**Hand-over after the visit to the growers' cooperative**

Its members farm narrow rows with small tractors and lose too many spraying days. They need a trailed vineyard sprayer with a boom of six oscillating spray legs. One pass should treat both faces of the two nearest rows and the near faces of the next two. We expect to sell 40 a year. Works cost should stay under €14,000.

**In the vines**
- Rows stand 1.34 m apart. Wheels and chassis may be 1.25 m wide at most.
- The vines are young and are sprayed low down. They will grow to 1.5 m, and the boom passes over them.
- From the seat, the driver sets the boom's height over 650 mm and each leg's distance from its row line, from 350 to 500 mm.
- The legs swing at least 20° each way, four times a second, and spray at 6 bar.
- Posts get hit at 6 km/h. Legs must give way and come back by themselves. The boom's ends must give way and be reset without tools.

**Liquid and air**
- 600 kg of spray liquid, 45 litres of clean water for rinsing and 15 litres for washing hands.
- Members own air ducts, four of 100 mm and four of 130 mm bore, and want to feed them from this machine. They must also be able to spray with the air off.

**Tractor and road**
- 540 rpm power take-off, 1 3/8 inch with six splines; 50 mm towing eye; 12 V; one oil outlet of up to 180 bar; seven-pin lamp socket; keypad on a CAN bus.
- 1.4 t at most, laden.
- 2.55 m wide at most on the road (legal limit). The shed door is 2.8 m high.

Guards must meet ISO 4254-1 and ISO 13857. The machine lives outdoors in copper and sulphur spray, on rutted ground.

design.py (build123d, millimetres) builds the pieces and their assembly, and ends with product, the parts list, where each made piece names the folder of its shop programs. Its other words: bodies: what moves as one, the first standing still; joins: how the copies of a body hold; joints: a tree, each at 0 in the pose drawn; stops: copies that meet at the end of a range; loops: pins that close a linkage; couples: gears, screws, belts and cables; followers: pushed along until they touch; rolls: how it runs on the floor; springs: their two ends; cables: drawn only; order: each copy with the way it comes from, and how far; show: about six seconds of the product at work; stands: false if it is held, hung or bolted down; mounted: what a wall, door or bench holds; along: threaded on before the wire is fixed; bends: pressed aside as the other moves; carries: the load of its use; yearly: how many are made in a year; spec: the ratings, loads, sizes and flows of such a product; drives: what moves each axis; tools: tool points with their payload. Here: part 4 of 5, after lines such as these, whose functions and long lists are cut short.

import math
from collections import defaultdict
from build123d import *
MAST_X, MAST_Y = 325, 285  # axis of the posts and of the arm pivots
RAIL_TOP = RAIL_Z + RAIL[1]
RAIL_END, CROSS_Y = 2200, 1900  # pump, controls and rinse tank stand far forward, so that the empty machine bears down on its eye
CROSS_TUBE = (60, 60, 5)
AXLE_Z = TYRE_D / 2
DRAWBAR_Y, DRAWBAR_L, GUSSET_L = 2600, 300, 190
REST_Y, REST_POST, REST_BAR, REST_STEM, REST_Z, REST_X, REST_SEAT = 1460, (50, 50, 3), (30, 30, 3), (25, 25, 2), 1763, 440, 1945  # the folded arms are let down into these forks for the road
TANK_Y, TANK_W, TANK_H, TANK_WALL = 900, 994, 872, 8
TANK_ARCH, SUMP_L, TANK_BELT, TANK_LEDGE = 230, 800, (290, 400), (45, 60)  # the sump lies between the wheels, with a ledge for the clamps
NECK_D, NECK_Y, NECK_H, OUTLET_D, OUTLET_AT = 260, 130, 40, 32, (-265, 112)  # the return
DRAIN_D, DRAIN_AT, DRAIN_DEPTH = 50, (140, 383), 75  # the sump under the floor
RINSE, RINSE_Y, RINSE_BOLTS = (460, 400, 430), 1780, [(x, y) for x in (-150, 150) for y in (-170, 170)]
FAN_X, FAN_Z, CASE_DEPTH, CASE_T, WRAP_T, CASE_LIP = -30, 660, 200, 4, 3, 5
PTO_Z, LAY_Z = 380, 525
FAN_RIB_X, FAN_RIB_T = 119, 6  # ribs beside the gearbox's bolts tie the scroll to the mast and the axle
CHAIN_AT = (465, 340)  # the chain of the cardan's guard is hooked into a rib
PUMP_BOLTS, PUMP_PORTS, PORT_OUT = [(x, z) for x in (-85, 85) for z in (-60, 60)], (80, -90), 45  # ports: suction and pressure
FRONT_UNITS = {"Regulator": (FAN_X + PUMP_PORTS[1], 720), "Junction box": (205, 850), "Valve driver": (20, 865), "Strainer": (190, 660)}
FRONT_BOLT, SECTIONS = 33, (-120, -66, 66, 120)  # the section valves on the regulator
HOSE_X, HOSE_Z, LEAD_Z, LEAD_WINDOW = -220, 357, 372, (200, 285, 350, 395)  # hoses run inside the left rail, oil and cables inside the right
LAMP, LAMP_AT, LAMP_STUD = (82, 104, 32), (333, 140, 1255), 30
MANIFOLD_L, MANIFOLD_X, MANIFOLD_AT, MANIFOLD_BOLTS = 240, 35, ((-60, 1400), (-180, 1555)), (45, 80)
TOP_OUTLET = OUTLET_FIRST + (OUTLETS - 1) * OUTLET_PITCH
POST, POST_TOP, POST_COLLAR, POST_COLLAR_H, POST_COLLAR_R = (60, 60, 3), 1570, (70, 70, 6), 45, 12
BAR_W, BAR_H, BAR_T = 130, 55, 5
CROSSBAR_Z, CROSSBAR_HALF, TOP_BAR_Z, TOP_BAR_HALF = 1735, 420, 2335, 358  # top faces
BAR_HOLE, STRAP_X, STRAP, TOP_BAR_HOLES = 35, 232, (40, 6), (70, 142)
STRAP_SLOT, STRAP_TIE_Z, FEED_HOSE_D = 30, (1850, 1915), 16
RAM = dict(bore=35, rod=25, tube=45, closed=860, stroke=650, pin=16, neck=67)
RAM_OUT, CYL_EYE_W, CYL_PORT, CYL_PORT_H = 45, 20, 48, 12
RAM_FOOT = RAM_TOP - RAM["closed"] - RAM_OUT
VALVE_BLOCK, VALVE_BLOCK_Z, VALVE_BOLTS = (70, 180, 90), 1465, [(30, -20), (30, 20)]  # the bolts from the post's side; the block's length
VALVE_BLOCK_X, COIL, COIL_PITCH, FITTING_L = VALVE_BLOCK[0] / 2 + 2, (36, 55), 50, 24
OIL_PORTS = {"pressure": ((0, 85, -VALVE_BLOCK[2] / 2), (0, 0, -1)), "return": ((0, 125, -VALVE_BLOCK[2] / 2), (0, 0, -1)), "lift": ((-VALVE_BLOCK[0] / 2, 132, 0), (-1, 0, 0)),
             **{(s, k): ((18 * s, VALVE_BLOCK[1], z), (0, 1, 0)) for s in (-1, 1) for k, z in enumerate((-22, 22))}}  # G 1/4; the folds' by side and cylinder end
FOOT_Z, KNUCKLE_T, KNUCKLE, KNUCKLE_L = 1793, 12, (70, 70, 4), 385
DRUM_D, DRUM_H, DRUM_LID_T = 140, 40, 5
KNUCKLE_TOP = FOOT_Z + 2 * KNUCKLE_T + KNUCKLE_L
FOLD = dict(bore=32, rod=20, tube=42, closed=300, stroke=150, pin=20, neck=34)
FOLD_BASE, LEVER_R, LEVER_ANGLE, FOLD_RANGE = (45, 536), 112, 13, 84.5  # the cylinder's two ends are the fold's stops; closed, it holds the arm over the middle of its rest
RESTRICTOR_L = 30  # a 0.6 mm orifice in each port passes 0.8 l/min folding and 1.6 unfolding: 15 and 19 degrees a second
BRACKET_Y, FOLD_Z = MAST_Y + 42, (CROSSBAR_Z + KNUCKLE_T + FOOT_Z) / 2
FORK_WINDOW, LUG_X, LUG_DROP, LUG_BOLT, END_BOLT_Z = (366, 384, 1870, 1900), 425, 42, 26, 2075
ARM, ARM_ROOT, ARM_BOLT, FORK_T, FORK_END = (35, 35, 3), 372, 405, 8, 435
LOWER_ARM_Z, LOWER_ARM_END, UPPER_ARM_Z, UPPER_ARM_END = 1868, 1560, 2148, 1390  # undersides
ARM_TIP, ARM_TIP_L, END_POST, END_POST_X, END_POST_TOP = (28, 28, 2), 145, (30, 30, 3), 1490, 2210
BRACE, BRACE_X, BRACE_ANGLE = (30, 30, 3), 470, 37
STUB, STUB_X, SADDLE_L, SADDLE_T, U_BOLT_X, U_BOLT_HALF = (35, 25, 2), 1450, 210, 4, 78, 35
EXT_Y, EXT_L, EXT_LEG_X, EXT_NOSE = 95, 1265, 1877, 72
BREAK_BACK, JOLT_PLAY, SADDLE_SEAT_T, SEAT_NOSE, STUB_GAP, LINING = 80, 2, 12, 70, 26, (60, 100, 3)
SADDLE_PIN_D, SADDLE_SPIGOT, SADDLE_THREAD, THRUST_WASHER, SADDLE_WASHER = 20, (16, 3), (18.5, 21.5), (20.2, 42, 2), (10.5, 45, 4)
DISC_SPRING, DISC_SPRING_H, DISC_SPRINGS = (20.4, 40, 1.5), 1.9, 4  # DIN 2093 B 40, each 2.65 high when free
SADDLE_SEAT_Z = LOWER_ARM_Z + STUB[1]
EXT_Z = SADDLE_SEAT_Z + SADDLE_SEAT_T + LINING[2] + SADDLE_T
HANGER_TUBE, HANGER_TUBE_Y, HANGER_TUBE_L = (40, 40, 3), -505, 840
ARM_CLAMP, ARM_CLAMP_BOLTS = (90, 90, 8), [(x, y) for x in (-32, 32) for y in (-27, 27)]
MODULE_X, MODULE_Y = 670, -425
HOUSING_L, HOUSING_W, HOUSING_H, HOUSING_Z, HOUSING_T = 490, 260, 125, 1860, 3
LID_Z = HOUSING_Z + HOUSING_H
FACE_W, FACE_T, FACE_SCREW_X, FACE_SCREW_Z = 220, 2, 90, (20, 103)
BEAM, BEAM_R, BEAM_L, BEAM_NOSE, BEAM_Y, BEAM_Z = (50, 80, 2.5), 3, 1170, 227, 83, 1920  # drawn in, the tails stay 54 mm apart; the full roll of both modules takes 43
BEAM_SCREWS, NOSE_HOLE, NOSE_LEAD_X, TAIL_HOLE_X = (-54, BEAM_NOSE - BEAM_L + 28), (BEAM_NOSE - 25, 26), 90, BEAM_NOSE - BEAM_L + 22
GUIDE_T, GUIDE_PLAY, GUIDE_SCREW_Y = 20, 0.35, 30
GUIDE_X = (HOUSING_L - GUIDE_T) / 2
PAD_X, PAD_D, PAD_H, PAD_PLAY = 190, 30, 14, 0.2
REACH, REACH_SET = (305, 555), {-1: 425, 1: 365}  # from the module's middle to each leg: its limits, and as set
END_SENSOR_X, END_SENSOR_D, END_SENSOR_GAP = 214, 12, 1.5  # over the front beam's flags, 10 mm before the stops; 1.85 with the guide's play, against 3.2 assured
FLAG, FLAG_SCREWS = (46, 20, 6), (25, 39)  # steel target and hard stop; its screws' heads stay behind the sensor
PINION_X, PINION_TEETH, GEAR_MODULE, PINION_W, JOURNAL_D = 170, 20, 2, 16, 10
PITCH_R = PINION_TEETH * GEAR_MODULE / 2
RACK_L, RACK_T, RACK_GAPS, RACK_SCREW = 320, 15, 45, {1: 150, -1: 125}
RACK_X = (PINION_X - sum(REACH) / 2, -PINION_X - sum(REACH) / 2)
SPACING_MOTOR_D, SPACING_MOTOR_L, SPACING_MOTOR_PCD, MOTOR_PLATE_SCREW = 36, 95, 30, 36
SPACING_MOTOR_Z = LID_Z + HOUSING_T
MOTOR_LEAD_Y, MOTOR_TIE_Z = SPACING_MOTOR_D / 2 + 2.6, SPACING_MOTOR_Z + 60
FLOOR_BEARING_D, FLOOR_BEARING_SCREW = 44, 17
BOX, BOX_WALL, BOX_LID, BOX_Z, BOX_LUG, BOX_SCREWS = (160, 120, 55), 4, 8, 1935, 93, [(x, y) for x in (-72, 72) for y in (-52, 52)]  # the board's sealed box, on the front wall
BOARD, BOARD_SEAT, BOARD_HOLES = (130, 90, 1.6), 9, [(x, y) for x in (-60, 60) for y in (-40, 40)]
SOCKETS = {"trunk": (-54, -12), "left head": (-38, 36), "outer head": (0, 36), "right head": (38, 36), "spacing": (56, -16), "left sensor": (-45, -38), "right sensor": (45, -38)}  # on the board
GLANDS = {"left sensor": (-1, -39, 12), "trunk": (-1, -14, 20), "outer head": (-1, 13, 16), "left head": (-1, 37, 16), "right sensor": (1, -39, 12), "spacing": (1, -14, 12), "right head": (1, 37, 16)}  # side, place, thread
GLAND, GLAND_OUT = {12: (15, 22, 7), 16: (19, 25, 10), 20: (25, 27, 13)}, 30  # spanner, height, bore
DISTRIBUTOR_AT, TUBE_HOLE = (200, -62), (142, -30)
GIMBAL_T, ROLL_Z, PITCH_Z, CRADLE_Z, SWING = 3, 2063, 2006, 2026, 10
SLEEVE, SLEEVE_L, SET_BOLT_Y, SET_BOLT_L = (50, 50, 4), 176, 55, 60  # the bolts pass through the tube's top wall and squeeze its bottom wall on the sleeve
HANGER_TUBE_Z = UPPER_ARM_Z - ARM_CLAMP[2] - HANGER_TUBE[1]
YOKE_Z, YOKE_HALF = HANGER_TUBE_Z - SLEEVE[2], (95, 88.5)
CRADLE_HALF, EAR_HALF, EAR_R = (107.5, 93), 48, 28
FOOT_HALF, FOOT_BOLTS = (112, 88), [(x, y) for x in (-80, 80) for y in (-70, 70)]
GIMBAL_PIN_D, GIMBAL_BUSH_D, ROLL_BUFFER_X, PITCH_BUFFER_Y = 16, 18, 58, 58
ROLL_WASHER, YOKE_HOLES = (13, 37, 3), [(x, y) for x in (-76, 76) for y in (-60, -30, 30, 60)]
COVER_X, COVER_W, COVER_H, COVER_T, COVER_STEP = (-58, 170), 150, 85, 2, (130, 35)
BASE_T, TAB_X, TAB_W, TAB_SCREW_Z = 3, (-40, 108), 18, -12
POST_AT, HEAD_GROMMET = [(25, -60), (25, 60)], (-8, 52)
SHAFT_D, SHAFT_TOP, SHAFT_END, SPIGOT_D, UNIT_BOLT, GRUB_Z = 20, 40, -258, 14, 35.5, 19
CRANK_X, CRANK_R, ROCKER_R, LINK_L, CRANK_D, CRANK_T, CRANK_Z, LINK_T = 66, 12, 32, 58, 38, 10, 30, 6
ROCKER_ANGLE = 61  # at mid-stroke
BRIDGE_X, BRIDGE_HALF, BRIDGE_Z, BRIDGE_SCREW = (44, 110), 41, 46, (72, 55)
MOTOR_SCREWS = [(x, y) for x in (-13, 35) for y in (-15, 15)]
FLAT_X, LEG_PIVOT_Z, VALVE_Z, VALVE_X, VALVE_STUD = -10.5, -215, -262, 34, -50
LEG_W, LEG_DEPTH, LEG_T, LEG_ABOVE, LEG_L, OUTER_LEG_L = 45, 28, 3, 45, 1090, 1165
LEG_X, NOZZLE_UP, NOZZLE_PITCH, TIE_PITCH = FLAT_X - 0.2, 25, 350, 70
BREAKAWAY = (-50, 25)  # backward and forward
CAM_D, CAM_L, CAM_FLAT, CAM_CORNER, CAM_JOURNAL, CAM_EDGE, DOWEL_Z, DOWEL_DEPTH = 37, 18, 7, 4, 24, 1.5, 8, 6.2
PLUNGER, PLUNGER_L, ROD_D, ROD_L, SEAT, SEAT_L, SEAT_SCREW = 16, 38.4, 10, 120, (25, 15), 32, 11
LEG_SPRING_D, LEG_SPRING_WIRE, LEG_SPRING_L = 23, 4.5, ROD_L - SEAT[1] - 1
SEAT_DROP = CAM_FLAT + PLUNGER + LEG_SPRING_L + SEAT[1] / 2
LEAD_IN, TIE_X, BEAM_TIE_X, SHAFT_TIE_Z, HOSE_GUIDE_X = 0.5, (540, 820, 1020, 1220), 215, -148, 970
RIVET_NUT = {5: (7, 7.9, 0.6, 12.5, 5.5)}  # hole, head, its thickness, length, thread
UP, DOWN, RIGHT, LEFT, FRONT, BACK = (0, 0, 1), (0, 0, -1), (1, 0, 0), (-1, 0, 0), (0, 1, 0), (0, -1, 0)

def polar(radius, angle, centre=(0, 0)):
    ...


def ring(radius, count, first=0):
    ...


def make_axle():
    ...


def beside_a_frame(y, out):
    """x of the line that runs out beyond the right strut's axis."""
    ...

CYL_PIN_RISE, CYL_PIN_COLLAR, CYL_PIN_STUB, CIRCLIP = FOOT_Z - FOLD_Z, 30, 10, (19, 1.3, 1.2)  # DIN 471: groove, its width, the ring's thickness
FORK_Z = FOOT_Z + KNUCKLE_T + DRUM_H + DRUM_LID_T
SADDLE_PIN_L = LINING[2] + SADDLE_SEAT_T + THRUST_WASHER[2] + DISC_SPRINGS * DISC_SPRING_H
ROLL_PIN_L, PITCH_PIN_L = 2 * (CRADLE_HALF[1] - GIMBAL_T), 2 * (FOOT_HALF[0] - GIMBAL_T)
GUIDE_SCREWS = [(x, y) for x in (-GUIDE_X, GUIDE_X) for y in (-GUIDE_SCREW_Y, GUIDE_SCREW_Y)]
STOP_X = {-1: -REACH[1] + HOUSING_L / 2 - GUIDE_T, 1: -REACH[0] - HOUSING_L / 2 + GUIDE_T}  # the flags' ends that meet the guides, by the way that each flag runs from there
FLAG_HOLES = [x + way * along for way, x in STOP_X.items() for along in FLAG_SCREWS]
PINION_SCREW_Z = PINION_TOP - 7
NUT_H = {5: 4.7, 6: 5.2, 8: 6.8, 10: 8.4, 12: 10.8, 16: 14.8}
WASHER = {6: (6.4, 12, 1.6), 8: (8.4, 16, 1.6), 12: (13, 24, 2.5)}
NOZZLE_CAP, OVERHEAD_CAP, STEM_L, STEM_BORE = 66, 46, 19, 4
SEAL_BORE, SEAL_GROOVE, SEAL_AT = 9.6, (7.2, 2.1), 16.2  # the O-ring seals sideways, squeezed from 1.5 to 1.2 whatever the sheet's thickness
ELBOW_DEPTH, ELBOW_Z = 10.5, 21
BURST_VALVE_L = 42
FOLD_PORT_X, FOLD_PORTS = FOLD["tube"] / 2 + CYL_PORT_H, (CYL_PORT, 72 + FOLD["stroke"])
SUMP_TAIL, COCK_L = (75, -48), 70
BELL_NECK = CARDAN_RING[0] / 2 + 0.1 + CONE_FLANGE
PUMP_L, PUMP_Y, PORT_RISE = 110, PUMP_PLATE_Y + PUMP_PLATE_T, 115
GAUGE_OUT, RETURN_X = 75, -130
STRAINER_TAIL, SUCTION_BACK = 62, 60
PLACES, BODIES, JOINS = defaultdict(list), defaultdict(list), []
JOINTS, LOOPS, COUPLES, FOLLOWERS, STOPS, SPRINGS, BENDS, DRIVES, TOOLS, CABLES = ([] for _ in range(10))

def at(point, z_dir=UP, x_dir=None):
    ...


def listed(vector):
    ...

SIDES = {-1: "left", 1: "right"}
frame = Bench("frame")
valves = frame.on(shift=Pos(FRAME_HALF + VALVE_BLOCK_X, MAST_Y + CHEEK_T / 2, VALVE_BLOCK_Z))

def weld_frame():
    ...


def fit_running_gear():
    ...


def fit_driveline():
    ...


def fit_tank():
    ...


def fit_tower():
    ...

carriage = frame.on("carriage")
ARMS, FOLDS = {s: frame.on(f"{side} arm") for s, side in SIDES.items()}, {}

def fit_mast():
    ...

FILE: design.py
def fit_knuckle(s, base_pin):
    side, arm_bench, x = SIDES[s], ARMS[s], s * MAST_X
    lever = polar(1, 90 - s * (90 - LEVER_ANGLE))
    tip, base = Vector(x + LEVER_R * lever[0], MAST_Y + LEVER_R * lever[1], FOLD_Z), Vector(s * FOLD_BASE[0], FOLD_BASE[1], FOLD_Z)
    along, out = (tip - base).normalized(), (tip - base).length - FOLD["closed"]
    ports = tuple(Vector(UP).cross(along) * s)
    barrel_bench, rod_bench = carriage.on(f"{side} barrel"), carriage.on(f"{side} rod")
    FOLDS[s] = barrel_bench.on(shift=at(base, tuple(along), ports))
    tube = barrel_bench.put("Fold barrel", FOLDS[s].frame, UP, 700)
    rod = rod_bench.put("Fold rod", at(base + along * out, tuple(along), ports))
    FOLDS[s].fasten("Fold restrictor", [(FOLD_PORT_X, 0, along) for along in FOLD_PORTS], RIGHT, 25)
    carriage.put("Pin clip", at(base + Vector(0, 0, CYL_EYE_W / 2 + 0.25), UP, BACK), UP, 60, snap=base_pin)
    knuckle = arm_bench.aside()
    foot = knuckle.put("Knuckle foot", at((x, MAST_Y, FOOT_Z), UP, (*lever, 0)))
    lever_pin = knuckle.put("Cylinder pin", at(tip + Vector(0, 0, CYL_PIN_RISE), DOWN), DOWN, weld=foot)
    post = knuckle.put("Knuckle tube", Pos(x, MAST_Y, FOOT_Z + KNUCKLE_T), UP, weld=foot)
    drum = knuckle.put("Knuckle drum", Pos(x, MAST_Y, FOOT_Z + KNUCKLE_T), UP, 450, weld=foot)
    lid = knuckle.put("Drum lid", Pos(x, MAST_Y, FORK_Z - DRUM_LID_T), UP, 450, weld=[drum, post])
    head = knuckle.put("Knuckle head", Pos(x, MAST_Y, KNUCKLE_TOP - KNUCKLE_T), UP, weld=post)
    fork = ARM[0] / 2 + 0.2 + FORK_T
    forks = [knuckle.put("Knuckle fork", at((0, MAST_Y + k * (fork - FORK_T / 2) + s * FORK_T / 2, 0), (0, -s, 0), (s, 0, 0)), (s, 0, 0), weld=post) for k in (-1, 1)]
    knuckle.put("Drum lug", at((s * LUG_X, MAST_Y, FORK_Z), UP, (s, 0, 0)), (s, 0, 0), weld=[lid, *forks])
    knuckle.fasten("Bolt M10x16", [(s * LUG_X, MAST_Y, FORK_Z - LUG_BOLT)], (s, 0, 0))
    knuckle.put("Pivot bush", at((x, MAST_Y, FOOT_Z), DOWN), DOWN, press=foot)
    knuckle.put("Pivot bush", at((x, MAST_Y, KNUCKLE_TOP)), UP, press=head)
    arm_bench.fit(f"{side} knuckle", knuckle, UP, 650)
    arm_bench.put("Pin clip", at(tip - Vector(0, 0, CYL_EYE_W / 2 + 0.25), DOWN, BACK), [(0, 0, -8), (0, 150, 0)], snap=lever_pin)
    spring = carriage.put("Knuckle spring", Pos(x, MAST_Y, KNUCKLE_TOP + 2), UP, 200)
    SPRINGS.append({"copy": spring, "from": ["carriage", [x, MAST_Y, TOP_BAR_Z - BAR_T]], "to": [arm_bench.body, [x, MAST_Y, KNUCKLE_TOP + 2]]})
    carriage.joint(f"{side} fold", "hinge", arm_bench.body, (x, MAST_Y, FOOT_Z), (0, 0, s), range=[0, FOLD_RANGE], after={"lift": 250})  # raised over the rests
    STOPS.extend({"joint": f"{side} fold", "at": end, "between": [rod, tube]} for end in (0, FOLD_RANGE))
    carriage.joint(f"{side} barrel", "hinge", barrel_bench.body, tuple(base), (0, 0, s))
    barrel_bench.joint(f"{side} rod", "slide", rod_bench.body, tuple(tip), tuple(along), range=[-out, FOLD["stroke"] - out])
    LOOPS.append({"between": [rod_bench.body, arm_bench.body], "at": listed(tip), "axis": UP})
    DRIVES.append({"joint": f"{side} fold", "by": [tube, rod], "rated": 340, "peak": 560, "speed": 15, "brake": True})


EXTENSIONS = {s: frame.on(f"{side} extension") for s, side in SIDES.items()}


def fit_saddle(s, seat):
    name, pivot = f"{SIDES[s]} break-back", Pos(s * STUB_X, EXT_Y, 0)
    fixed, swing, under = ARMS[s].on(shift=pivot), EXTENSIONS[s].on(shift=pivot), EXT_Z - SADDLE_T
    lining = fixed.put("Friction lining", Pos(0, 0, under - LINING[2]), UP, glue=seat)
    built, end = swing.aside(), under - SADDLE_PIN_L
    saddle = built.put("Saddle", Pos(0, 0, under))
    built.put("Saddle pin", Pos(0, 0, under), DOWN, weld=saddle)
    swing.fit(f"{SIDES[s]} saddle", built, UP)
    swing.fasten("Thrust washer", [(0, 0, SADDLE_SEAT_Z)], DOWN)
    for k in reversed(range(DISC_SPRINGS)):  # each faces the other way
        swing.put("Disc spring", at((0, 0, end + (k + k % 2) * DISC_SPRING_H), DOWN if k % 2 else UP), DOWN, 80)
    swing.fasten("Saddle washer", [(0, 0, end)], DOWN)
    swing.fasten("Bolt M10x20", [(0, 0, end - SADDLE_WASHER[2])], DOWN)
    fixed.joint(name, "hinge", swing.body, (0, 0, under), (0, 0, -s), range=[-JOLT_PLAY, BREAK_BACK], holds_by=[lining, saddle])
    STOPS.extend({"joint": name, "at": angle, "between": [saddle, seat]} for angle in (-JOLT_PLAY, BREAK_BACK))


def fit_arm(s):
    side, bench, out, across = SIDES[s], ARMS[s], (s, 0, 0), (0, s, 0)
    low, high, fork = LOWER_ARM_Z + ARM[1] / 2, UPPER_ARM_Z + ARM[1] / 2, ARM[0] / 2 + 0.2 + FORK_T
    truss = bench.aside()
    lower = truss.put("Lower arm", at((s * ARM_ROOT, MAST_Y, low), out, across))
    post = truss.put("End post", Pos(s * END_POST_X, MAST_Y, LOWER_ARM_Z + ARM[1]), UP, weld=lower)
    run, rise = polar(1, BRACE_ANGLE)
    brace = truss.put("Arm brace", at((s * BRACE_X, MAST_Y, LOWER_ARM_Z + ARM[1]), (s * run, 0, rise), (-s * rise, 0, run)), UP, weld=lower)
    tip = truss.put("Arm tip", at((s * (END_POST_X - END_POST[0] / 2 - ARM_TIP_L), MAST_Y, UPPER_ARM_Z + ARM[2] + ARM_TIP[1] / 2), out, across), UP, weld=post)
    upper = truss.put("Upper arm", at((s * ARM_ROOT, MAST_Y, high), out, across), (-s, 0, 0), weld=[tip, brace])
    truss.put("Hose guide", at((s * HOSE_GUIDE_X, MAST_Y - ARM[0] / 2, UPPER_ARM_Z), BACK), BACK, weld=upper)
    stub = truss.put("Saddle stub", at((s * STUB_X, MAST_Y - ARM[0] / 2, LOWER_ARM_Z + STUB[1] / 2), BACK), BACK, weld=lower)
    seat = truss.put("Saddle seat", at((s * STUB_X, EXT_Y, SADDLE_SEAT_Z + (s < 0) * SADDLE_SEAT_T), (0, 0, s), out), UP, weld=stub)
    bench.fit(f"{side} truss", truss, out)
    bench.fasten("Bolt M12x70", [(s * ARM_BOLT, MAST_Y + fork, z) for z in (low, high)], FRONT, 100)
    bench.fasten("Washer M12", [(s * ARM_BOLT, MAST_Y - fork, z) for z in (low, high)], BACK)
    bench.fasten("Lock nut M12", [(s * ARM_BOLT, MAST_Y - fork - WASHER[12][2], z) for z in (low, high)], BACK)
    fit_saddle(s, seat)
    bench.fasten("Bolt M8x40", [(s * END_POST_X, MAST_Y - END_POST[1] / 2, END_BOLT_Z)], BACK)
    bench.fasten("Lock nut M8", [(s * END_POST_X, MAST_Y + END_POST[1] / 2, END_BOLT_Z)], FRONT)
    for x in TIE_X:
        bench.tie("Cable tie", at((s * x, MAST_Y, low), RIGHT), lower)
    hanger, x = bench.aside(), s * MODULE_X
    tube = hanger.put("Hanger tube", at((x, HANGER_TUBE_Y, HANGER_TUBE_Z + HANGER_TUBE[1] / 2), FRONT, LEFT))
    hanger.put("Hanger clamp", Pos(x, MAST_Y, UPPER_ARM_Z - ARM_CLAMP[2]), UP, weld=tube)
    bench.fit(f"{side} hanger tube", hanger, BACK)
    bench.put("Hanger clamp", Pos(x, MAST_Y, UPPER_ARM_Z + ARM[1]), UP)
    bench.fasten("Bolt M10x65", [(x + a, MAST_Y + b, UPPER_ARM_Z + ARM[1] + ARM_CLAMP[2]) for a, b in ARM_CLAMP_BOLTS], UP)
    bench.fasten("Lock nut M10", [(x + a, MAST_Y + b, UPPER_ARM_Z - ARM_CLAMP[2]) for a, b in ARM_CLAMP_BOLTS], DOWN, 30)


HEADS = {}


def fit_head(beam, tube, name, leg_piece, leg_length, cable_side):
    """A head and its leg; beam's coordinates have their origin on the beam's top face, at the shaft."""
    shaft, crank, link, leg = (beam.on(f"{name} {part}") for part in ("shaft", "crank", "link", "leg"))
    under, side = -BEAM[1], BEAM[0] / 2 + RIVET_NUT[5][2] + BASE_T
    for k in (-1, 1):
        beam.fasten("Beam rivet nut", [(x, k * BEAM[0] / 2, TAB_SCREW_Z) for x in TAB_X], (0, k, 0), 30, crimp=tube)
    beam.fasten("Beam sleeve", [(k * UNIT_BOLT, 0, under + BEAM[2]) for k in (-1, 1)], UP, 100)
    base = beam.put("Head base", Pos(), UP)
    beam.put("Head grommet", Pos(HEAD_GROMMET[0], cable_side * HEAD_GROMMET[1], BASE_T), UP, 30, snap=base)
    seats = ((BASE_T, UP), (under, DOWN))
    for z, way in seats:
        beam.put("Bearing unit", at((0, 0, z), way), way)
        shaft.put("Bearing unit ring", at((0, 0, z), way))
    beam.fasten("Bolt M8x110", [(k * UNIT_BOLT, 0, BASE_T + 8) for k in (-1, 1)], UP, 130)
    beam.fasten("Lock nut M8", [(k * UNIT_BOLT, 0, under - 8) for k in (-1, 1)], DOWN)
    for k in (-1, 1):
        beam.fasten("Screw M5x16", [(x, k * side, TAB_SCREW_Z) for x in TAB_X], (0, k, 0), 30)
    spindle = shaft.put("Leg shaft", Pos(), DOWN, 200)
    for z, (_, _, way) in seats:
        shaft.fasten("Set screw M5x5", [(0, way * (SHAFT_D / 2 + 5), z + way * GRUB_Z)], (0, way, 0))
    rocker_pin = Vector(polar(ROCKER_R, ROCKER_ANGLE))
    span = rocker_pin - Vector(CRANK_X, 0)
    angle = math.degrees(math.atan2(span.Y, span.X) - math.acos((CRANK_R**2 + span.length**2 - LINK_L**2) / (2 * CRANK_R * span.length)))
    throw, crank_pin = (*polar(1, angle), 0), Vector(polar(CRANK_R, angle, (CRANK_X, 0)))
    drive = beam.aside()
    drive.put("Motor bridge", Pos())
    motor = drive.put("Rocking motor", Pos(CRANK_X, 0, BRIDGE_Z), UP)
    output = drive.on(crank.body).put("Rocking motor shaft", at((CRANK_X, 0, BRIDGE_Z), UP, throw))
    drive.fasten("Button screw M4x8", [(CRANK_X + x, y, BRIDGE_Z - BASE_T) for x, y in MOTOR_SCREWS], DOWN)
    drive.on(crank.body).put("Crank", at((CRANK_X, 0, CRANK_Z), UP, throw), DOWN)
    drive.on(crank.body).fasten("Set screw M5x12", [(*polar(-15, angle, (CRANK_X, 0)), CRANK_Z + CRANK_T / 2)], (*polar(-1, angle), 0), 16)
    rod, low = drive.aside(link.body), CRANK_Z - 2 - LINK_T
    bar = rod.put("Link", at((*tuple(crank_pin)[:2], low), UP, tuple((rocker_pin - crank_pin).normalized())))
    ends = ((crank, crank_pin), (shaft, rocker_pin))
    for bench, pin in ends:
        rod.put("Link bearing", Pos(pin.X, pin.Y, low), UP, glue=bar)
        rod.on(bench.body).put("Link bearing inner ring", Pos(pin.X, pin.Y, low))
    for bench, pin in ends:
        rod.on(bench.body).fasten("Screw M6x16", [(pin.X, pin.Y, low)], DOWN)
        rod.on(bench.body).fasten("Link spacer", [(pin.X, pin.Y, low + LINK_T)], UP)
    rod.on(shaft.body).put("Rocker", at((0, 0, CRANK_Z), UP, (*polar(1, ROCKER_ANGLE), 0)), UP)
    drive.fit(f"{name} link", rod, DOWN, 80)
    beam.fit(f"{name} drive", drive, UP, 120)
    shaft.fasten("Set screw M5x8", [(-14, 0, CRANK_Z + CRANK_T / 2)], LEFT, 20)
    beam.fasten("Screw M5x16", [(BRIDGE_SCREW[0], k * BRIDGE_SCREW[1], 2 * BASE_T) for k in (-1, 1)], UP)
    beam.fasten("Cover post", [(x, y, BASE_T) for x, y in POST_AT], UP, 100)
    beam.fasten("Lock nut M5", [(x, y, 0) for x, y in POST_AT + [(BRIDGE_SCREW[0], k * BRIDGE_SCREW[1]) for k in (-1, 1)]], DOWN)
    beam.put("Head cover", Pos(), UP, 100)
    beam.fasten("Button screw M5x10", [(x, y, COVER_H) for x, y in POST_AT], UP)
    beam.joint(f"{name} crank", "hinge", crank.body, (CRANK_X, 0, BRIDGE_Z), UP)
    beam.joint(f"{name} sweep", "hinge", shaft.body, (0, 0, 0), UP)
    crank.joint(f"{name} link", "hinge", link.body, (crank_pin.X, crank_pin.Y, low + LINK_T / 2), UP)
    LOOPS.append({"between": [link.body, shaft.body], "at": beam.point((rocker_pin.X, rocker_pin.Y, low + LINK_T / 2)), "axis": UP})
    DRIVES.append({"joint": f"{name} crank", "by": [motor, output], "rated": 0.5, "peak": 1.5, "speed": 1800})
    HEADS[name] = beam, shaft, leg, fit_leg(shaft, leg, name, leg_piece, leg_length)
    shaft.tie("Shaft tie", Pos(0, 0, SHAFT_TIE_Z), spindle)


def fit_leg(shaft, leg, name, piece, length):
    """Gives the height of the leg's nozzle."""
    drop, web, nozzle_z = leg.aside(), LEG_X - LEG_T, LEG_PIVOT_Z + LEG_ABOVE - length + NOZZLE_UP
    channel_copy = drop.put(piece, at((LEG_X, 0, LEG_PIVOT_Z), RIGHT, DOWN))
    drop.put("Valve stud", at((web, 0, VALVE_Z + VALVE_STUD), RIGHT), LEFT, 50, press=channel_copy)
    drop.put("Nozzle holder", at((web, 0, nozzle_z), LEFT, BACK), LEFT)
    tip = drop.put("Nozzle tip", at((web - NOZZLE_CAP, 0, nozzle_z), LEFT, BACK))
    drop.put("Elbow seal", at((web + SEAL_AT, 0, nozzle_z), RIGHT), RIGHT)
    drop.put("Elbow", at((LEG_X, 0, nozzle_z), RIGHT, FRONT), RIGHT)
    drop.put("Leg bush", at((web, 0, LEG_PIVOT_Z), LEFT), LEFT, press=channel_copy)
    cam = drop.on(shaft.body).put("Cam", at((FLAT_X - CAM_L, 0, LEG_PIVOT_Z), RIGHT, DOWN), LEFT)
    detent, x, seat_z, top = drop.aside(), web - SEAT[0] / 2, LEG_PIVOT_Z - SEAT_DROP, LEG_PIVOT_Z - CAM_FLAT - PLUNGER
    moving = detent.on(f"{name} plunger")
    moving.put("Plunger rod", at((x, 0, top), DOWN))
    detent.put("Spring seat", at((x, 0, seat_z), FRONT, LEFT), UP, 160)
    spring = detent.put("Leg spring", Pos(x, 0, top - LEG_SPRING_L), UP, 160)
    plunger = moving.put("Plunger", at((x, 0, top + PLUNGER / 2), FRONT, LEFT), UP)
    drop.fit(f"{name} detent", detent, LEFT, 60)
    drop.fasten("Button screw M5x16", [(LEG_X, k * SEAT_SCREW, seat_z) for k in (-1, 1)], RIGHT)
    shaft.put("Cam dowel", at((FLAT_X - 6, 0, LEG_PIVOT_Z + DOWEL_Z), RIGHT), LEFT, 30)
    leg.fit(f"{name} leg", drop, LEFT, 60)
    shaft.fasten("Screw M8x30", [(FLAT_X - CAM_L, 0, LEG_PIVOT_Z)], LEFT, 50)
    leg.put("Leg valve", Pos(0, 0, VALVE_Z), RIGHT, 60)
    SPRINGS.append({"copy": spring, "from": [leg.body, leg.point((x, 0, top - LEG_SPRING_L))], "to": [moving.body, leg.point((x, 0, top))]})
    shaft.joint(f"{name} breakaway", "hinge", leg.body, (LEG_X, 0, LEG_PIVOT_Z), shaft.way(RIGHT), range=BREAKAWAY, holds_by="load")  # no stop: what it strikes ends its swing
    leg.joint(f"{name} plunger", "slide", moving.body, (x, 0, top), UP, range=[CAM_FLAT - CAM_D / 2, 0])
    STOPS.append({"joint": f"{name} plunger", "at": 0, "between": [plunger, cam]})
    FOLLOWERS.append({"joint": f"{name} plunger", "between": [plunger, cam], "toward": 1})
    TOOLS.append({"on": tip, "at": leg.point((web - NOZZLE_CAP - 12, 0, nozzle_z)), "payload_kg": 0.1})
    return nozzle_z


MODULES = {}


def fit_board(side, box):
    case = box.aside().on(shift=at((0, HOUSING_W / 2, BOX_Z), FRONT))
    case.put("Board box", Pos())
    case.put("Module board", Pos(0, 0, BOARD_SEAT), UP)
    case.fasten("Screw M3x6", [(x, y, BOARD_SEAT + BOARD[2]) for x, y in BOARD_HOLES], UP)
    box.fit(f"{side} board", case, FRONT, 80)
    case = box.on(shift=at((0, HOUSING_W / 2, BOX_Z), FRONT))
    case.fasten("Screw M6x12", [(k * BOX_LUG, 0, 3) for k in (-1, 1)], UP)
    for k, along, d in GLANDS.values():
        case.fasten(f"Gland M{d}", [(k * BOX[0] / 2, along, GLAND_OUT)], (k, 0, 0), 40)
    case.put("Board box lid", Pos(0, 0, BOX[2] - BOX_LID), UP)
    case.fasten("Screw M4x16", [(x, y, BOX[2]) for x, y in BOX_SCREWS], UP)

def fit_module(s):
    side, hand, reach = SIDES[s], -s, REACH_SET[s]
    arm_bench = ARMS[s].on(shift=Pos(s * MODULE_X, MODULE_Y, 0))
    box = arm_bench.aside(f"{side} housing")
    floor, wall, spin = HOUSING_Z + HOUSING_T, HOUSING_W / 2, f"{side} pinion"
    housing = box.put("Housing", Pos(0, 0, HOUSING_Z))
    box.fasten("Clinch nut", [(k * FACE_SCREW_X, HOUSING_T - wall, HOUSING_Z + FACE_SCREW_Z[0]) for k in (-1, 1)], FRONT, 30, press=housing)
    for q in (-1, 1):
        box.fasten("Clinch nut", [(k * PAD_X, q * (wall - HOUSING_T), BEAM_Z) for k in (-1, 1)], (0, -q, 0), 30, press=housing)
    box.fasten("Clinch nut", [(k * BOX_LUG, wall - HOUSING_T, BOX_Z) for k in (-1, 1)], BACK, 30, press=housing)
    for x in (-PINION_X, PINION_X):  # only one carries a pinion
        box.fasten("Small clinch nut", [(x, q * FLOOR_BEARING_SCREW, floor) for q in (-1, 1)], UP, press=housing)
        box.put("Floor bearing", Pos(x, 0, HOUSING_Z), DOWN)
        box.fasten("Screw M5x12", [(x, q * FLOOR_BEARING_SCREW, HOUSING_Z - 6) for q in (-1, 1)], DOWN)
    box.put("Overhead holder", at((0, 0, HOUSING_Z), DOWN), DOWN)
    box.put("Overhead tip", at((0, 0, HOUSING_Z - OVERHEAD_CAP), DOWN))
    box.put("Elbow seal", Pos(0, 0, HOUSING_Z + SEAL_AT), UP)
    box.put("Elbow", at((0, 0, floor), UP, BACK), UP)
    guides = {k: box.put("Beam guide", at((k * GUIDE_X - GUIDE_T / 2, 0, BEAM_Z), RIGHT), UP) for k in (-1, 1)}
    box.fasten("Screw M6x16", [(x, y, HOUSING_Z) for x, y in GUIDE_SCREWS], DOWN)
    for k in (-1, 1):
        for q in (-1, 1):
            adjuster, face = box.aside(), BEAM_Y + BEAM[0] / 2 + PAD_PLAY
            for name, y in (("Screw M6x30", face + PAD_H + 23), ("Nut M6", wall + 1.6), ("Washer M6", wall)):
                adjuster.put(name, at((k * PAD_X, q * y, BEAM_Z), (0, q, 0)), (0, -q, 0), 40)
            box.fit(f"{side} adjuster {k} {q}", adjuster, (0, q, 0), 50)
            box.put("Wear pad", at((k * PAD_X, q * face, BEAM_Z), (0, q, 0)), [(0, -20 * q, 0), (0, 0, 120)])
    slides = {}
    for name, y, nose in (("inner", -BEAM_Y, hand), ("middle", BEAM_Y, -hand)):
        name, rack_side, limits = f"{side} {name}", -nose * y / BEAM_Y, [end - reach for end in REACH]
        slide = box.on(f"{name} beam", at((nose * reach, y, BEAM_Z + BEAM[1] / 2), UP, (nose, 0, 0)))
        rack_x, built = RACK_X[nose < 0], slide.aside()
        tube = built.put("Slide beam", at((0, 0, -BEAM[1] / 2), RIGHT))
        rack = built.put("Rack", at((rack_x, rack_side * (BEAM_Y - PITCH_R), -BEAM[1] / 2), UP, (rack_side, 0, 0)), (0, rack_side, 0))
        built.fasten("Screw M5x20", [(rack_x + k * RACK_SCREW[rack_side], rack_side * (BEAM[0] / 2 - BEAM[2]), -BEAM[1] / 2) for k in (-1, 1)], (0, -rack_side, 0))
        slide.fit(f"{name} beam", built, RIGHT, 950)
        slide.fasten("Beam rivet nut", [(x, 0, 0) for x in FLAG_HOLES], UP, crimp=tube)
        ends = [slide.put("Stop flag", at((x, 0, RIVET_NUT[5][2]), UP, (way, 0, 0)), UP) for way, x in STOP_X.items()]
        slide.fasten("Screw M5x20", [(x, 0, RIVET_NUT[5][2] + FLAG[2]) for x in FLAG_HOLES], UP)
        outward, face = (0, -rack_side, 0), -rack_side * BEAM[0] / 2
        slide.fasten("Beam rivet nut", [(x, face, -BEAM[1] / 2) for x in BEAM_SCREWS], outward, 30, crimp=tube)
        slide.fasten("Screw M5x16", [(x, face - rack_side * RIVET_NUT[5][2], -BEAM[1] / 2) for x in BEAM_SCREWS], outward, 30)
        if nose == hand:
            x, z = NOSE_HOLE[0], NOSE_HOLE[1] - BEAM[1] / 2
            for head, way in ((Vector(x, -face, z), Vector(0, rack_side, 0)), (Vector(x, 0, -BEAM[1]), Vector(DOWN))):
                slide.put("Nose switch" if s < 0 else "Nose magnet", at(head - way * BEAM[2], tuple(-way), RIGHT), RIGHT, 50)
                slide.fasten("Screw M5x12", [head], tuple(way), 30)
            if s < 0:
                slide.fasten("Switch grommet", [(NOSE_LEAD_X, -face, -BEAM[1] / 2)], (0, rack_side, 0), 30, snap=tube)
        for x, way in ((BEAM_NOSE, RIGHT), (BEAM_NOSE - BEAM_L, LEFT)):
            slide.put("Beam plug", at((x, 0, -BEAM[1] / 2), way), way, 40, press=tube)
        box.joint(f"{name} slide", "slide", slide.body, (0, y, BEAM_Z), (nose, 0, 0), range=limits)
        STOPS.extend([{"joint": f"{name} slide", "at": limits[1], "between": [ends[0], guides[nose]]}, {"joint": f"{name} slide", "at": limits[0], "between": [ends[1], guides[-nose]]}])
        slides[name] = slide, tube, rack
    lid = box.aside()
    cover = lid.put("Housing lid", Pos(0, 0, LID_Z - HOUSING_T))
    for q in (-1, 1):
        lid.fasten("Clinch nut", [(k * FACE_SCREW_X, q * (wall - 2 * HOUSING_T), HOUSING_Z + FACE_SCREW_Z[1]) for k in (-1, 1)], (0, -q, 0), 30, press=cover)
    lid.put("Lead grommet", Pos(hand * TUBE_HOLE[0], TUBE_HOLE[1], LID_Z), UP, 30, snap=cover)
    lid.fasten("End sensor", [(k * END_SENSOR_X, BEAM_Y, LID_Z) for k in (-1, 1)], UP)
    lid.fasten("End sensor nut", [(k * END_SENSOR_X, BEAM_Y, LID_Z - HOUSING_T) for k in (-1, 1)], DOWN)
    lid.put("Hanger foot", Pos(0, 0, LID_Z), UP)
    lid.fasten("Screw M6x16", [(x, y, LID_Z + GIMBAL_T) for x, y in FOOT_BOLTS], UP)
    lid.fasten("Lock nut M6", [(x, y, LID_Z - HOUSING_T) for x, y in FOOT_BOLTS], DOWN)
    lid.fasten("Clinch nut", [(PINION_X, q * MOTOR_PLATE_SCREW, LID_Z - HOUSING_T) for q in (-1, 1)], DOWN, 30, press=cover)
    lid.put("Distributor", at((hand * DISTRIBUTOR_AT[0], DISTRIBUTOR_AT[1], LID_Z), UP, FRONT), UP)
    pitch_buffers = lid.fasten("Pitch buffer", [(0, k * PITCH_BUFFER_Y, LID_Z + GIMBAL_T) for k in (-1, 1)], UP)
    studs = [(hand * DISTRIBUTOR_AT[0], DISTRIBUTOR_AT[1]), (0, -PITCH_BUFFER_Y), (0, PITCH_BUFFER_Y)]
    lid.fasten("Lock nut M6", [(x, y, LID_Z - HOUSING_T) for x, y in studs], DOWN)
    box.fit(f"{side} lid", lid, UP, 160)
    box.fasten("Screw M6x16", [(x, y, LID_Z) for x, y in GUIDE_SCREWS], UP)
    drive, turn = box.aside(), hand * math.degrees((reach - sum(REACH) / 2) / PITCH_R)
    facing = (*polar(1, turn), 0)
    drive.put("Motor plate", at((PINION_X, 0, LID_Z), UP, FRONT))
    motor = drive.put("Spacing motor", Pos(PINION_X, 0, SPACING_MOTOR_Z), UP)
    output = drive.on(spin).put("Spacing motor shaft", at((PINION_X, 0, SPACING_MOTOR_Z), UP, facing))
    drive.fasten("Screw M3x8", [(PINION_X + x, y, LID_Z) for x, y in ring(SPACING_MOTOR_PCD / 2, 4, 45)], DOWN)
    pinion = drive.on(spin).put("Pinion", at((PINION_X, 0, HOUSING_Z), UP, facing), DOWN)
    drive.on(spin).fasten("Set screw M5x8", [(*polar(11, turn, (PINION_X, 0)), HOUSING_Z + PINION_SCREW_Z)], facing, 20)
    box.fit(f"{side} spacing drive", drive, UP, 200)
    box.fasten("Screw M6x12", [(PINION_X, q * MOTOR_PLATE_SCREW, SPACING_MOTOR_Z) for q in (-1, 1)], UP)
    box.tie("Motor tie", at((PINION_X, 0, MOTOR_TIE_Z), UP, FRONT), motor)
    box.put("Face plate", at((0, -wall, HOUSING_Z), BACK), BACK)
    screws = [(k * FACE_SCREW_X, HOUSING_Z + z) for k in (-1, 1) for z in FACE_SCREW_Z]
    box.fasten("Washer M6", [(x, -wall - FACE_T, z) for x, z in screws], BACK)
    box.fasten("Screw M6x16", [(x, -wall - FACE_T - 1.6, z) for x, z in screws], BACK)
    box.fasten("Screw M6x12", [(x, wall, z) for x, z in screws[1::2]], FRONT)
    fit_board(side, box)
    turns = lambda k: [math.degrees((end - REACH_SET[k]) / PITCH_R) for end in REACH]
    box.joint(f"{side} spacing", "hinge", spin, (PINION_X, 0, BEAM_Z), (0, 0, hand), range=turns(s), after={f"{SIDES[-s]} spacing": turns(-s)[0]})
    DRIVES.append({"joint": f"{side} spacing", "by": [motor, output], "rated": 6, "peak": 12, "speed": 60})
    fit_gimbal(side, arm_bench.body, box, pitch_buffers)
    for name, (slide, tube, rack) in slides.items():
        COUPLES.append({"follows": f"{name} slide", "drive": f"{side} spacing", "ratio": math.radians(PITCH_R), "between": [rack, pinion]})
        fit_head(slide, tube, name, "Leg", LEG_L, hand)
    arm_bench.fit(f"{side} module", box, BACK, 400)
    for y in (-SET_BOLT_Y, SET_BOLT_Y):
        set_bolt = arm_bench.aside()
        set_bolt.put(f"Bolt M8x{SET_BOLT_L}", Pos(0, y, HANGER_TUBE_Z + HANGER_TUBE[2] + SET_BOLT_L))
        set_bolt.put("Nut M8", Pos(0, y, YOKE_Z + SLEEVE[1] + NUT_H[8]), DOWN, 70)
        arm_bench.fit(f"{side} set bolt {y}", set_bolt, UP, 80)
    MODULES[s] = box


def fit_gimbal(side, arm_body, box, pitch_buffers):
    cradle, yoke = box.aside(f"{side} cradle"), box.aside(arm_body)
    middle = cradle.put("Hanger cradle", Pos(0, 0, CRADLE_Z))
    roll_buffers = [cradle.put("Roll buffer", Pos(k * ROLL_BUFFER_X, 0, CRADLE_Z + GIMBAL_T), UP) for k in (-1, 1)]
    cradle.fasten("Lock nut M6", [(k * ROLL_BUFFER_X, 0, CRADLE_Z) for k in (-1, 1)], DOWN)
    top = yoke.put("Hanger yoke", Pos(0, 0, YOKE_Z - GIMBAL_T))
    sleeve = yoke.put("Hanger sleeve", at((0, 0, YOKE_Z + SLEEVE[1] / 2), FRONT, LEFT), UP, weld=top)
    yoke.fasten("Nut M8", [(0, k * SET_BOLT_Y, YOKE_Z + SLEEVE[1]) for k in (-1, 1)], UP, weld=sleeve)
    for k in (-1, 1):
        cradle.put("Gimbal bush", at((k * CRADLE_HALF[0], 0, PITCH_Z), (k, 0, 0)), (k, 0, 0), 30, press=middle)
        yoke.put("Gimbal bush", at((0, k * YOKE_HALF[1], ROLL_Z), (0, k, 0)), (0, k, 0), 30, press=top)
    cradle.on(box.body).put("Pitch sleeve", at((-PITCH_PIN_L / 2, 0, PITCH_Z), RIGHT), LEFT, 250)
    yoke.on(cradle.body).put("Roll sleeve", at((0, -ROLL_PIN_L / 2, ROLL_Z), FRONT), FRONT, 220)
    box.fit(f"{side} cradle", cradle, UP)
    for k in (-1, 1):
        box.fasten("Washer M12", [(k * FOOT_HALF[0], 0, PITCH_Z)], (k, 0, 0), 10)
    box.fasten("Bolt M12x250", [(-FOOT_HALF[0] - 2.5, 0, PITCH_Z)], LEFT, 270)
    box.fasten("Lock nut M12", [(FOOT_HALF[0] + 2.5, 0, PITCH_Z)], RIGHT, 22)
    box.fit(f"{side} yoke", yoke, UP)
    swing = box.on(cradle.body)
    for k in (-1, 1):
        swing.fasten("Roll washer", [(0, k * CRADLE_HALF[1], ROLL_Z)], (0, k, 0))
    swing.fasten("Bolt M12x210", [(0, CRADLE_HALF[1] + ROLL_WASHER[2], ROLL_Z)], FRONT, 230)
    swing.fasten("Lock nut M12", [(0, -CRADLE_HALF[1] - ROLL_WASHER[2], ROLL_Z)], BACK)
    yoke.joint(f"{side} roll", "hinge", cradle.body, (0, 0, ROLL_Z), FRONT, range=[-SWING, SWING], holds_by=[roll_buffers[0], top])
    cradle.joint(f"{side} pitch", "hinge", box.body, (0, 0, PITCH_Z), RIGHT, range=[-SWING, SWING], holds_by=[pitch_buffers[0], middle])
    BENDS.extend([[rubber, top] for rubber in roll_buffers] + [[rubber, middle] for rubber in pitch_buffers])


def fit_extension(s):
    bench = EXTENSIONS[s]
    built = bench.aside()
    beam = built.on(shift=at((s * EXT_LEG_X, EXT_Y, EXT_Z + BEAM[1]), UP, (-s, 0, 0)))
    tube = beam.put("Extension beam", at((0, 0, -BEAM[1] / 2), LEFT, BACK))
    for x, way in ((-EXT_NOSE, LEFT), (EXT_L - EXT_NOSE, RIGHT)):
        beam.put("Beam plug", at((x, 0, -BEAM[1] / 2), way), way, 40, press=tube)
    fit_head(beam, tube, f"{SIDES[s]} outer", "Outer leg", OUTER_LEG_L, -s)
    bench.fit(f"{SIDES[s]} extension", built, (s, 0, 0), 1100)
    bench.tie("Beam tie", at((s * (EXT_LEG_X - BEAM_TIE_X), EXT_Y, EXT_Z + BEAM[1] / 2), RIGHT), tube)
    bench.put("Saddle plate", Pos(s * STUB_X, EXT_Y, EXT_Z + BEAM[1]), UP)
    for k in (-1, 1):
        bench.put("U-bolt", Pos(s * STUB_X + k * U_BOLT_X, EXT_Y, EXT_Z), UP)
        bench.fasten("Lock nut M8", [(s * STUB_X + k * U_BOLT_X, EXT_Y + q * U_BOLT_HALF, EXT_Z - SADDLE_T) for q in (-1, 1)], DOWN)


weld_frame()
fit_running_gear()
fit_driveline()
fit_tank()
fit_tower()
fit_mast()
for hand_side in SIDES:
    fit_arm(hand_side)
    fit_extension(hand_side)
    fit_module(hand_side)


# ---------------------------------------------------------------- hoses, tubes and cables
def lay(d, finish, *runs):
    """Each run is a bench and corners (x, y, z) or (x, y, z, radius) in its coordinates. A corner is rounded to four diameters or its radius, as far as its legs allow."""
    bodies, corners, radii = zip(*((bench.body, Vector(bench.point(p[:3])), (*p, 4 * d)[3]) for bench, *points in runs for p in points))
    legs = [b - a for a, b in zip(corners, corners[1:])]
    half = [0] + [math.tan(math.radians(a.get_angle(b)) / 2) for a, b in zip(legs, legs[1:])] + [0]
    through = [(bodies[0], corners[0], legs[0])]
    for k in range(1, len(legs)):
        setback = half[k] * min(radii[k], *(legs[i].length / max(half[i] + half[i + 1], 1e-6) for i in (k - 1, k)))
        through += [(bodies[k], corners[k] + leg.normalized() * side * setback, leg) for side, leg in ((-1, legs[k - 1]), (1, legs[k]))]
    through.append((bodies[-1], corners[-1], legs[-1]))
    spaced = [via for via, after in zip(through, through[1:]) if via is through[0] or (after[1] - via[1]).length > 1 and (via[1] - corners[0]).length > 1] + through[-1:]
    CABLES.append({"d": d, "finish": finish, "through": [[body, [round(v, 1) for v in point], listed(way.normalized())] for body, point, way in spaced]})


RUBBER, BLUE, PALE = "black rubber", "#1f7fd6 plastic", "#a9c3e6 plastic"
JUNCTION_X, JUNCTION_Y, JUNCTION_Z = FRONT_UNITS["Junction box"][0], PUMP_Y + 55, FRONT_UNITS["Junction box"][1] - 60
BEHIND_TOWER = (CASE_DEPTH + MAST_Y - POST[1] / 2) / 2


def barb(level, s, out):
    """The top outlet of a manifold, and a point beyond it."""
    y, z = MANIFOLD_AT[level]
    return [(s * x, y, z + TOP_OUTLET) for x in (MANIFOLD_X + 75, out)]


def lay_liquid():
    (sx, sz), (rx, rz), (back_x, back_z), y = FRONT_UNITS["Strainer"], FRONT_UNITS["Regulator"], (OUTLET_AT[0], RAIL_TOP + OUTLET_AT[1]), PUMP_Y + PORT_OUT
    (x, low), valve_y, (suction, pressure) = (DRAIN_AT[0], RAIL_TOP + SUMP_TAIL[1]), PUMP_Y - SUCTION_BACK, (FAN_X + port for port in PUMP_PORTS)
    lay(25, RUBBER, (frame, (x, TANK_Y + DRAIN_AT[1] + SUMP_TAIL[0], low), (x, REST_Y + 100, low), (sx - 5, RINSE_Y, low), (sx - 5, valve_y, low), (sx, valve_y, sz - 65)))
    lay(25, RUBBER, (frame, (sx, RINSE_Y + RINSE[1] / 2 + 35, sz), (sx, valve_y - 55, sz)))
    lay(25, RUBBER, (frame, (sx - STRAINER_TAIL, y, sz), (suction, y, sz), (suction, y, PTO_Z + PORT_RISE)))
    lay(20, RUBBER, (frame, (pressure, y, PTO_Z + PORT_RISE), (rx, y, rz - 55)))
    lay(25, RUBBER, (frame, (rx + RETURN_X, y, rz - 55), (back_x, y, back_z), (back_x, TANK_Y + SUMP_L / 2 + 45, back_z)))  # what the nozzles don't take stirs the tank
    across_tower = ((1, -1, (-35, -180, 1420), (-130, -110, 1230), (-190, -55, 1035)), (0, -1, (-35, -80, 1290), (-35, -85, 1130), (-170, -52, 990)),
                    (0, 1, (35, -80, 1290), (10, -90, 1130), (-130, -60, 975)), (1, 1, (35, -180, 1330), (10, -125, 1100), (-140, -88, 955)))
    for k, ((level, s, *swing), section) in enumerate(zip(across_tower, (2, 1, 0, 3))):
        (y, z), neck_z, (x, low), drop_y = MANIFOLD_AT[level], 1020 - 25 * k, polar(17, 45 + 90 * k, (HOSE_X, HOSE_Z)), PUMP_Y - 105 - 45 * (k < 2)
        lay(22, RUBBER, (frame, (s * MANIFOLD_X, y, z - 30), (s * MANIFOLD_X, y, z - 70), *((*p, 400) for p in swing[level == 0:]), (-300, swing[-1][1] + 10, neck_z), (-300, 200, neck_z),
                         (x + 10, 335 + 25 * (k < 2), neck_z), (x, 335 + 25 * (k < 2), low), (x, drop_y, low), (rx + SECTIONS[section], drop_y, rz), (rx + SECTIONS[section], PUMP_Y - 30, rz)))


def lay_module(s):
    box, bench, hand, side = MODULES[s], ARMS[s], -s, SIDES[s]
    hanger, (x, y), top = bench.on(shift=Pos(s * MODULE_X, MODULE_Y, 0)), (hand * DISTRIBUTOR_AT[0], DISTRIBUTOR_AT[1]), LID_Z + 38
    (inner, *_), (middle, *_), (outer, *_) = (HEADS[f"{side} {name}"] for name in ("inner", "middle", "outer"))
    tied, (hx, hy) = (MAST_Y - ARM[0] / 2 - 4, LOWER_ARM_Z + ARM[1] - 4), HEAD_GROMMET
    over = EXT_Z + BEAM[1] + 22  # tube and lead cross to the extension above its pivot, so that its swing doesn't pull on them

    def into_valve(name):
        _, shaft, leg, _ = HEADS[f"{side} {name}"]
        return (shaft, (VALVE_X, 0, -150)), (leg, (VALVE_X, 0, VALVE_Z + 30))

    def from_box(name, out):
        """From a lead's socket out through its gland."""
        (k, along, _), (a, b), y = GLANDS[name], SOCKETS[name], HOUSING_W / 2 + GLAND_OUT
        return (a, y - 4, BOX_Z - b), (k * (BOX[0] / 2 - 10), y, BOX_Z - along), (k * out, y, BOX_Z - along)

    on_strap = (s * STRAP_X, MAST_Y - BAR_W / 2 - STRAP[1] - FEED_HOSE_D / 2)
    lay(FEED_HOSE_D, PALE, (frame, *barb(1, s, 170), (s * 170, -180, 1500), (s * 300, -150, 1500)), (carriage, (*on_strap, 1790), (*on_strap, 2020), (s * 60, 60, 2060, 150)),
        (box, (hand * 610, 50, LID_Z + 60), (x, 50, LID_Z + 16), (x, y + 40, LID_Z + 16)))
    over_cover = [(box, (x + 18, y, top), (x + 18, y, 2085, 70)), (inner, (20, -110, 135, 90), (115, -95, 40, 90), (20, -55, -70, 70))]
    along_beam = [(box, (x - 18, y, top), (x - 18, y, 2062), (-200, -150, 2062), (-70, -150, 1990, 70), (-130, -150, 1900, 70)), (inner, (VALVE_X, 45, -60))]
    lay(8, BLUE, *(over_cover if s < 0 else along_beam), *into_valve("inner"))
    lay(8, BLUE, (box, (x, y, top), (x, y, 2070), (hand * 228, 140, 2070), (hand * 228, 140, 1866), (-hand * 250, 140, 1866), (-hand * 250, 140, 1790, 50), (-hand * 345, 135, 1790, 50)),
        (middle, (-70, -hand * 60, -30), (VALVE_X, -hand * 60, -30), (VALVE_X, -hand * 45, -95)), *into_valve("middle"))
    hole, elbow_z = (hand * TUBE_HOLE[0], TUBE_HOLE[1]), HOUSING_Z + HOUSING_T + ELBOW_Z
    lay(8, BLUE, (box, (x - hand * 18, y, top), (x - hand * 18, y, 2052), (*hole, 2052), (*hole, 1948), (85, 0, 1945 - 15 * (hand > 0)), (85, 0, elbow_z), (26, 0, elbow_z)))
    lay(8, BLUE, (frame, *barb(0, s, 250), (s * 250, BEHIND_TOWER, 1620), (s * 250, BEHIND_TOWER, 1380)), (carriage, (s * 160, BEHIND_TOWER, 1380), (s * 160, BEHIND_TOWER - 20, 1640), (s * 290, 170, 1960, 120)),
        (bench, (s * 505, *tied), (s * 1535, *tied), (s * 1535, 255, over), (s * (STUB_X - 25), EXT_Y, over)),
        (EXTENSIONS[s], (s * 1690, 185, over - 10), (s * 1740, 185, 2100, 70), (s * 1880, 185, 2100, 70), (s * 1880, 185, 1915)), *into_valve("outer"))

    def into_head(beam, c):
        return beam, (hx, c * (hy - 3), -45), (hx, c * (hy - 3), 62), (10, 0, 62), (CRANK_X - 18, 0, 62)

    for name, c in (("inner", hand), ("middle", hand), ("outer", -s)):
        beam, _, leg, nozzle_z = HEADS[f"{side} {name}"]
        lay(8, BLUE, (leg, (VALVE_X, 0, VALVE_Z - 76), (VALVE_X, 0, VALVE_Z - 180), (LEG_X + ELBOW_Z, 0, nozzle_z + 120), (LEG_X + ELBOW_Z, 0, nozzle_z + 26)))
        lay(4, RUBBER, (beam, (CRANK_X - 18, c * 12, 72), (25, c * 12, 72), (hx, c * (hy + 4), 72), (hx, c * (hy + 4), -130)), (leg, (VALVE_X + 25, c * 20, LEG_PIVOT_Z), (VALVE_X, c * 45, VALVE_Z - 10), (VALVE_X, c * 45, VALVE_Z - 43), (VALVE_X, c * 18, VALVE_Z - 43)))
    for beam, nose in ((inner, hand), (middle, -hand)):
        name, y, across = "right head" if nose > 0 else "left head", HOUSING_W / 2 + GLAND_OUT, math.copysign(BEAM_Y - hy + 3, -hand * nose)
        lay(8, RUBBER, (box, *from_box(name, 165), (nose * 165, y, 1815), (nose * 215, across, 1815, 60)), (beam, (hx, hand * (hy - 3), -145, 60), *into_head(beam, hand)[2:]))
        name, x = "right sensor" if nose > 0 else "left sensor", nose * END_SENSOR_X
        lay(4, RUBBER, (box, *from_box(name, 125), (nose * 125, y, 2035), (x, BEAM_Y, 2035), (x, BEAM_Y, LID_Z + 22)))
    if s < 0:  # the nose switches are wired in series, and with the inner head
        z, wall, low = NOSE_HOLE[1] - BEAM[1] / 2, BEAM[0] / 2, BEAM[2] + 10 - BEAM[1]
        lay(3, RUBBER, (inner, (NOSE_HOLE[0] - 10, 0, low), (170, 0, low), (170, wall - 8, z - 4), (NOSE_HOLE[0] - 10, wall - 8, z - 4)))
        lay(3, RUBBER, (inner, (NOSE_HOLE[0] - 10, wall - 12, z), (150, 5, z), (NOSE_LEAD_X, 5, -BEAM[1] / 2), (NOSE_LEAD_X, hy - 6, -BEAM[1] / 2), (hx + 5, hy + 2, -BEAM[1] / 2), (hx + 5, hy + 2, 55), (CRANK_X - 18, 12, 55)))
    lay(8, RUBBER, (box, *from_box("outer head", 185), (-185, 175, 2060)), (hanger, (-30, 270, 2094), (-30, 560, 2090), (s * 40, 650, 2090)),
        (bench, (s * 745, 255, 2192), (s * 775, 307, 2192), (s * 830, 307, 2165), (s * 1515, 307, 2165), (s * 1515, 295, over + 10), (s * 1515, 250, over + 10), (s * (STUB_X - 25), EXT_Y, over + 10)),
        (EXTENSIONS[s], (s * 1590, 144, over + 10), (s * 1660, 144, EXT_Z + 35)), into_head(outer, -s))
    lay(5, RUBBER, (box, *from_box("spacing", 145), (145, 150, 2012), (PINION_X, MOTOR_LEAD_Y, 2012), (PINION_X, MOTOR_LEAD_Y, 2070), (PINION_X, 45, 2125), (PINION_X, 0, 2125),
                    (PINION_X, 0, SPACING_MOTOR_Z + SPACING_MOTOR_L)))
    rail_x = 268 + 7 * s
    up_the_mast = [(rail_x, 335, 1270)] + [(-rail_x, 335, 1270)] * (s < 0)
    lay(12, RUBBER, (frame, (rail_x, JUNCTION_Y, JUNCTION_Z), (rail_x, JUNCTION_Y, LEAD_Z), (rail_x, 335, LEAD_Z), *up_the_mast, (s * rail_x, 335, 1620), (s * 180, 365, 1620), (s * 180, 365, 1200)),
        (carriage, (s * 100, 365, 1200), (s * 100, 365, 1660), (s * 100, 195, 1660), (s * 170, 165, 1900)), (bench, (s * 420, 235, 2080)),
        (hanger, (-45, 620, 2080), (-45, 330, 2080)), (box, (-158, 200, 2040), *reversed(from_box("trunk", 158))))
    lamp_x, (x, y, z) = 240 + 3 * s, LAMP_AT
    lay(5, RUBBER, (frame, (lamp_x, JUNCTION_Y, JUNCTION_Z), (lamp_x, JUNCTION_Y, LEAD_Z), (lamp_x, 322, LEAD_Z), (lamp_x, 322, 1160), (s * 280, 322, 1160), (s * 280, BEHIND_TOWER + 10, 1160),
                    (s * x, BEHIND_TOWER, 1160), (s * x, y - 15, 1160), (s * x, y - 15, z - LAMP[1] / 2)))


def along_strut(z, d):
    """On the right strut's outer side, from the hitch back."""
    return [(beside_a_frame(y, CROSS_TUBE[0] / 2 + d / 2 + 1), y, z) for y in (DRAWBAR_Y + 130, RAIL_END + 280)]


def from_port(name, out):
    """The end of a fitting on the valve block, and a point beyond it."""
    point, way = map(Vector, OIL_PORTS[name])
    return [tuple(valves.point(point + way * reach)) for reach in (FITTING_L, FITTING_L + out)]


def lay_hydraulics():
    for k, name in ((-1, "return"), (1, "pressure")):
        run_x = 218 + 7 * k
        lay(12, RUBBER, (frame, *along_strut(AXLE_Z + 15 - 7 * k, 12), (run_x + 25, PUMP_Y + 180, LEAD_Z), (run_x, PUMP_Y + 80, LEAD_Z), (run_x, 362, LEAD_Z), (run_x, 362, 1000), *reversed(from_port(name, 140))))
    port_z = RAM_FOOT + CYL_PORT
    lay(12, RUBBER, (frame, *from_port("lift", 60), (-290, 420, port_z), (-290, 385, port_z + 70), (-140, MAST_Y, port_z), (-RAM["tube"] / 2 - CYL_PORT_H - BURST_VALVE_L, MAST_Y, port_z)))
    for s, cylinder in FOLDS.items():
        for k, along in enumerate(FOLD_PORTS):
            port, start, hang = FOLD_PORT_X + RESTRICTOR_L, from_port((s, k), 40 + 25 * k), s * (70 + 130 * k)
            lane, lie, bend = start[0][0] - 60, 1330 + 14 * k + 28 * (s > 0), 800  # the loop for the lift lies over the tank
            lay(10, RUBBER, (frame, *start, (lane, 640, lie), (lane, bend, lie)), (carriage, (hang, bend, lie), (hang, 590, lie)),
                (cylinder, (port + 45, -s * 150, along), (port + 45, 0, along), (port, 0, along)))


def lay_controls():
    (dx, dz), y, lane = FRONT_UNITS["Valve driver"], PUMP_Y + 18, 251
    x, plug_y, plug_z = valves.point((VALVE_BLOCK[0] / 2, VALVE_BLOCK[1] / 2 - COIL_PITCH, (VALVE_BLOCK[2] + COIL[1]) / 2))
    lay(8, RUBBER, (frame, (JUNCTION_X - 80, y, dz), (dx + 65, y, dz)))
    lay(8, RUBBER, (frame, (dx - 48, y - 6, dz - 45), (dx - 48, y - 6, FRONT_UNITS["Regulator"][1] + 25)))
    lay(6, RUBBER, (frame, (dx + 40, y, dz - 45), (dx + 40, y, JUNCTION_Z - 20), (lane, y, JUNCTION_Z - 20), (lane, y + 10, LEAD_Z), (lane, 352, LEAD_Z), (lane + 30, 360, 1300), (x + 25, plug_y, 1330), (x + 25, plug_y, plug_z), (x, plug_y, plug_z)))
    for d, x, z in ((16, 60, AXLE_Z - 8), (8, 35, AXLE_Z - 22)):
        start = (JUNCTION_X + x, PUMP_Y + 80, JUNCTION_Z + 30)
        lay(d, RUBBER, (frame, start, (start[0], RAIL_END + 130, start[2]), (start[0] + 20, RAIL_END + 130, z), *reversed(along_strut(z, d))))


# Supply: 12 V from the tractor's battery, fused there at 60 A, with the keypad's CAN pair, by the 16 mm lead (2 x 10 mm2) to the junction box.
#   The box holds the 70 A relay and a fuse for every branch; the stop button drops the relay, which stops every electric motor and shuts every valve.
# 12 V switched, 9 A a side at work and 23 A at peak, 25 A fuse: 12 mm trunk (4 x 2.5 mm2 and CAN) to J1 and J7 of each module board. 5 V, 0.1 A: U3, for U1, U2 and the Hall sensors.
#   Surges are clamped where they come in: the supply by D7 at J1, the CAN pair by the TVS array D8 at J7.
# Spacing motor, 1.3 A, 3 A peak: bridge U4, J2, 5 mm lead, which brings back the two encoder channels. End sensors, at which it stops and homes: J8 and J9, 4 mm leads.
#   Nose switches, in series: 3 mm lead to the left inner head, and on to J4; by CAN either stops both spacing motors.
# Rocking motors, 2.1 A, 6.3 A peak: Q1 to Q3, each with a 7.5 A fuse and a shunt by which U1 cuts a jammed one. Leg valves, 0.33 A: Q4 to Q6. Hall pulse of each crank: U1.
#   All by J3 to J5 and an 8 mm lead to each head, 4 mm on to its valve.
# Valve driver, a CAN node on a 10 A fuse: four outputs by the 8 mm lead to the section valves, 1 A each, and three by the 6 mm lead to the selector's coils (lift, left fold, right fold), 2.5 A each.
# Lamps: tail, stop and turn from the tractor's 7-pin socket (ISO 1724) by the 8 mm lead, through 3 A fuses in the box and the 5 mm leads.
# Oil: two 12 mm hoses from the tractor's spool to the valve block, which holds it to 4.6 l/min and 100 bar. Its shock valves let an arm fold at 130 bar if it is struck while reversing;
#   driving forward, the cylinder is on its stop and the extension breaks back.
# Liquid: sump, suction valve (tank, shut, rinse), strainer, pump, regulator (2 to 8 bar, safety valve at 9), four sections, manifolds, legs.
lay_liquid()
lay_hydraulics()
lay_controls()
lay(5, "zinc steel", (frame, (FAN_X + BELL_NECK, CHAIN_AT[0], PTO_Z), (FAN_X + FAN_RIB_X / 2, *CHAIN_AT), (FAN_X + FAN_RIB_X, *CHAIN_AT)))
for hand_side in SIDES:
    lay_module(hand_side)


def copies(name, piece):
    return [place * piece for place in PLACES[name]]


if __name__ == "__main__":
    assembly = Compound(children=[
        *copies("Axle", make_axle()),  # Axle
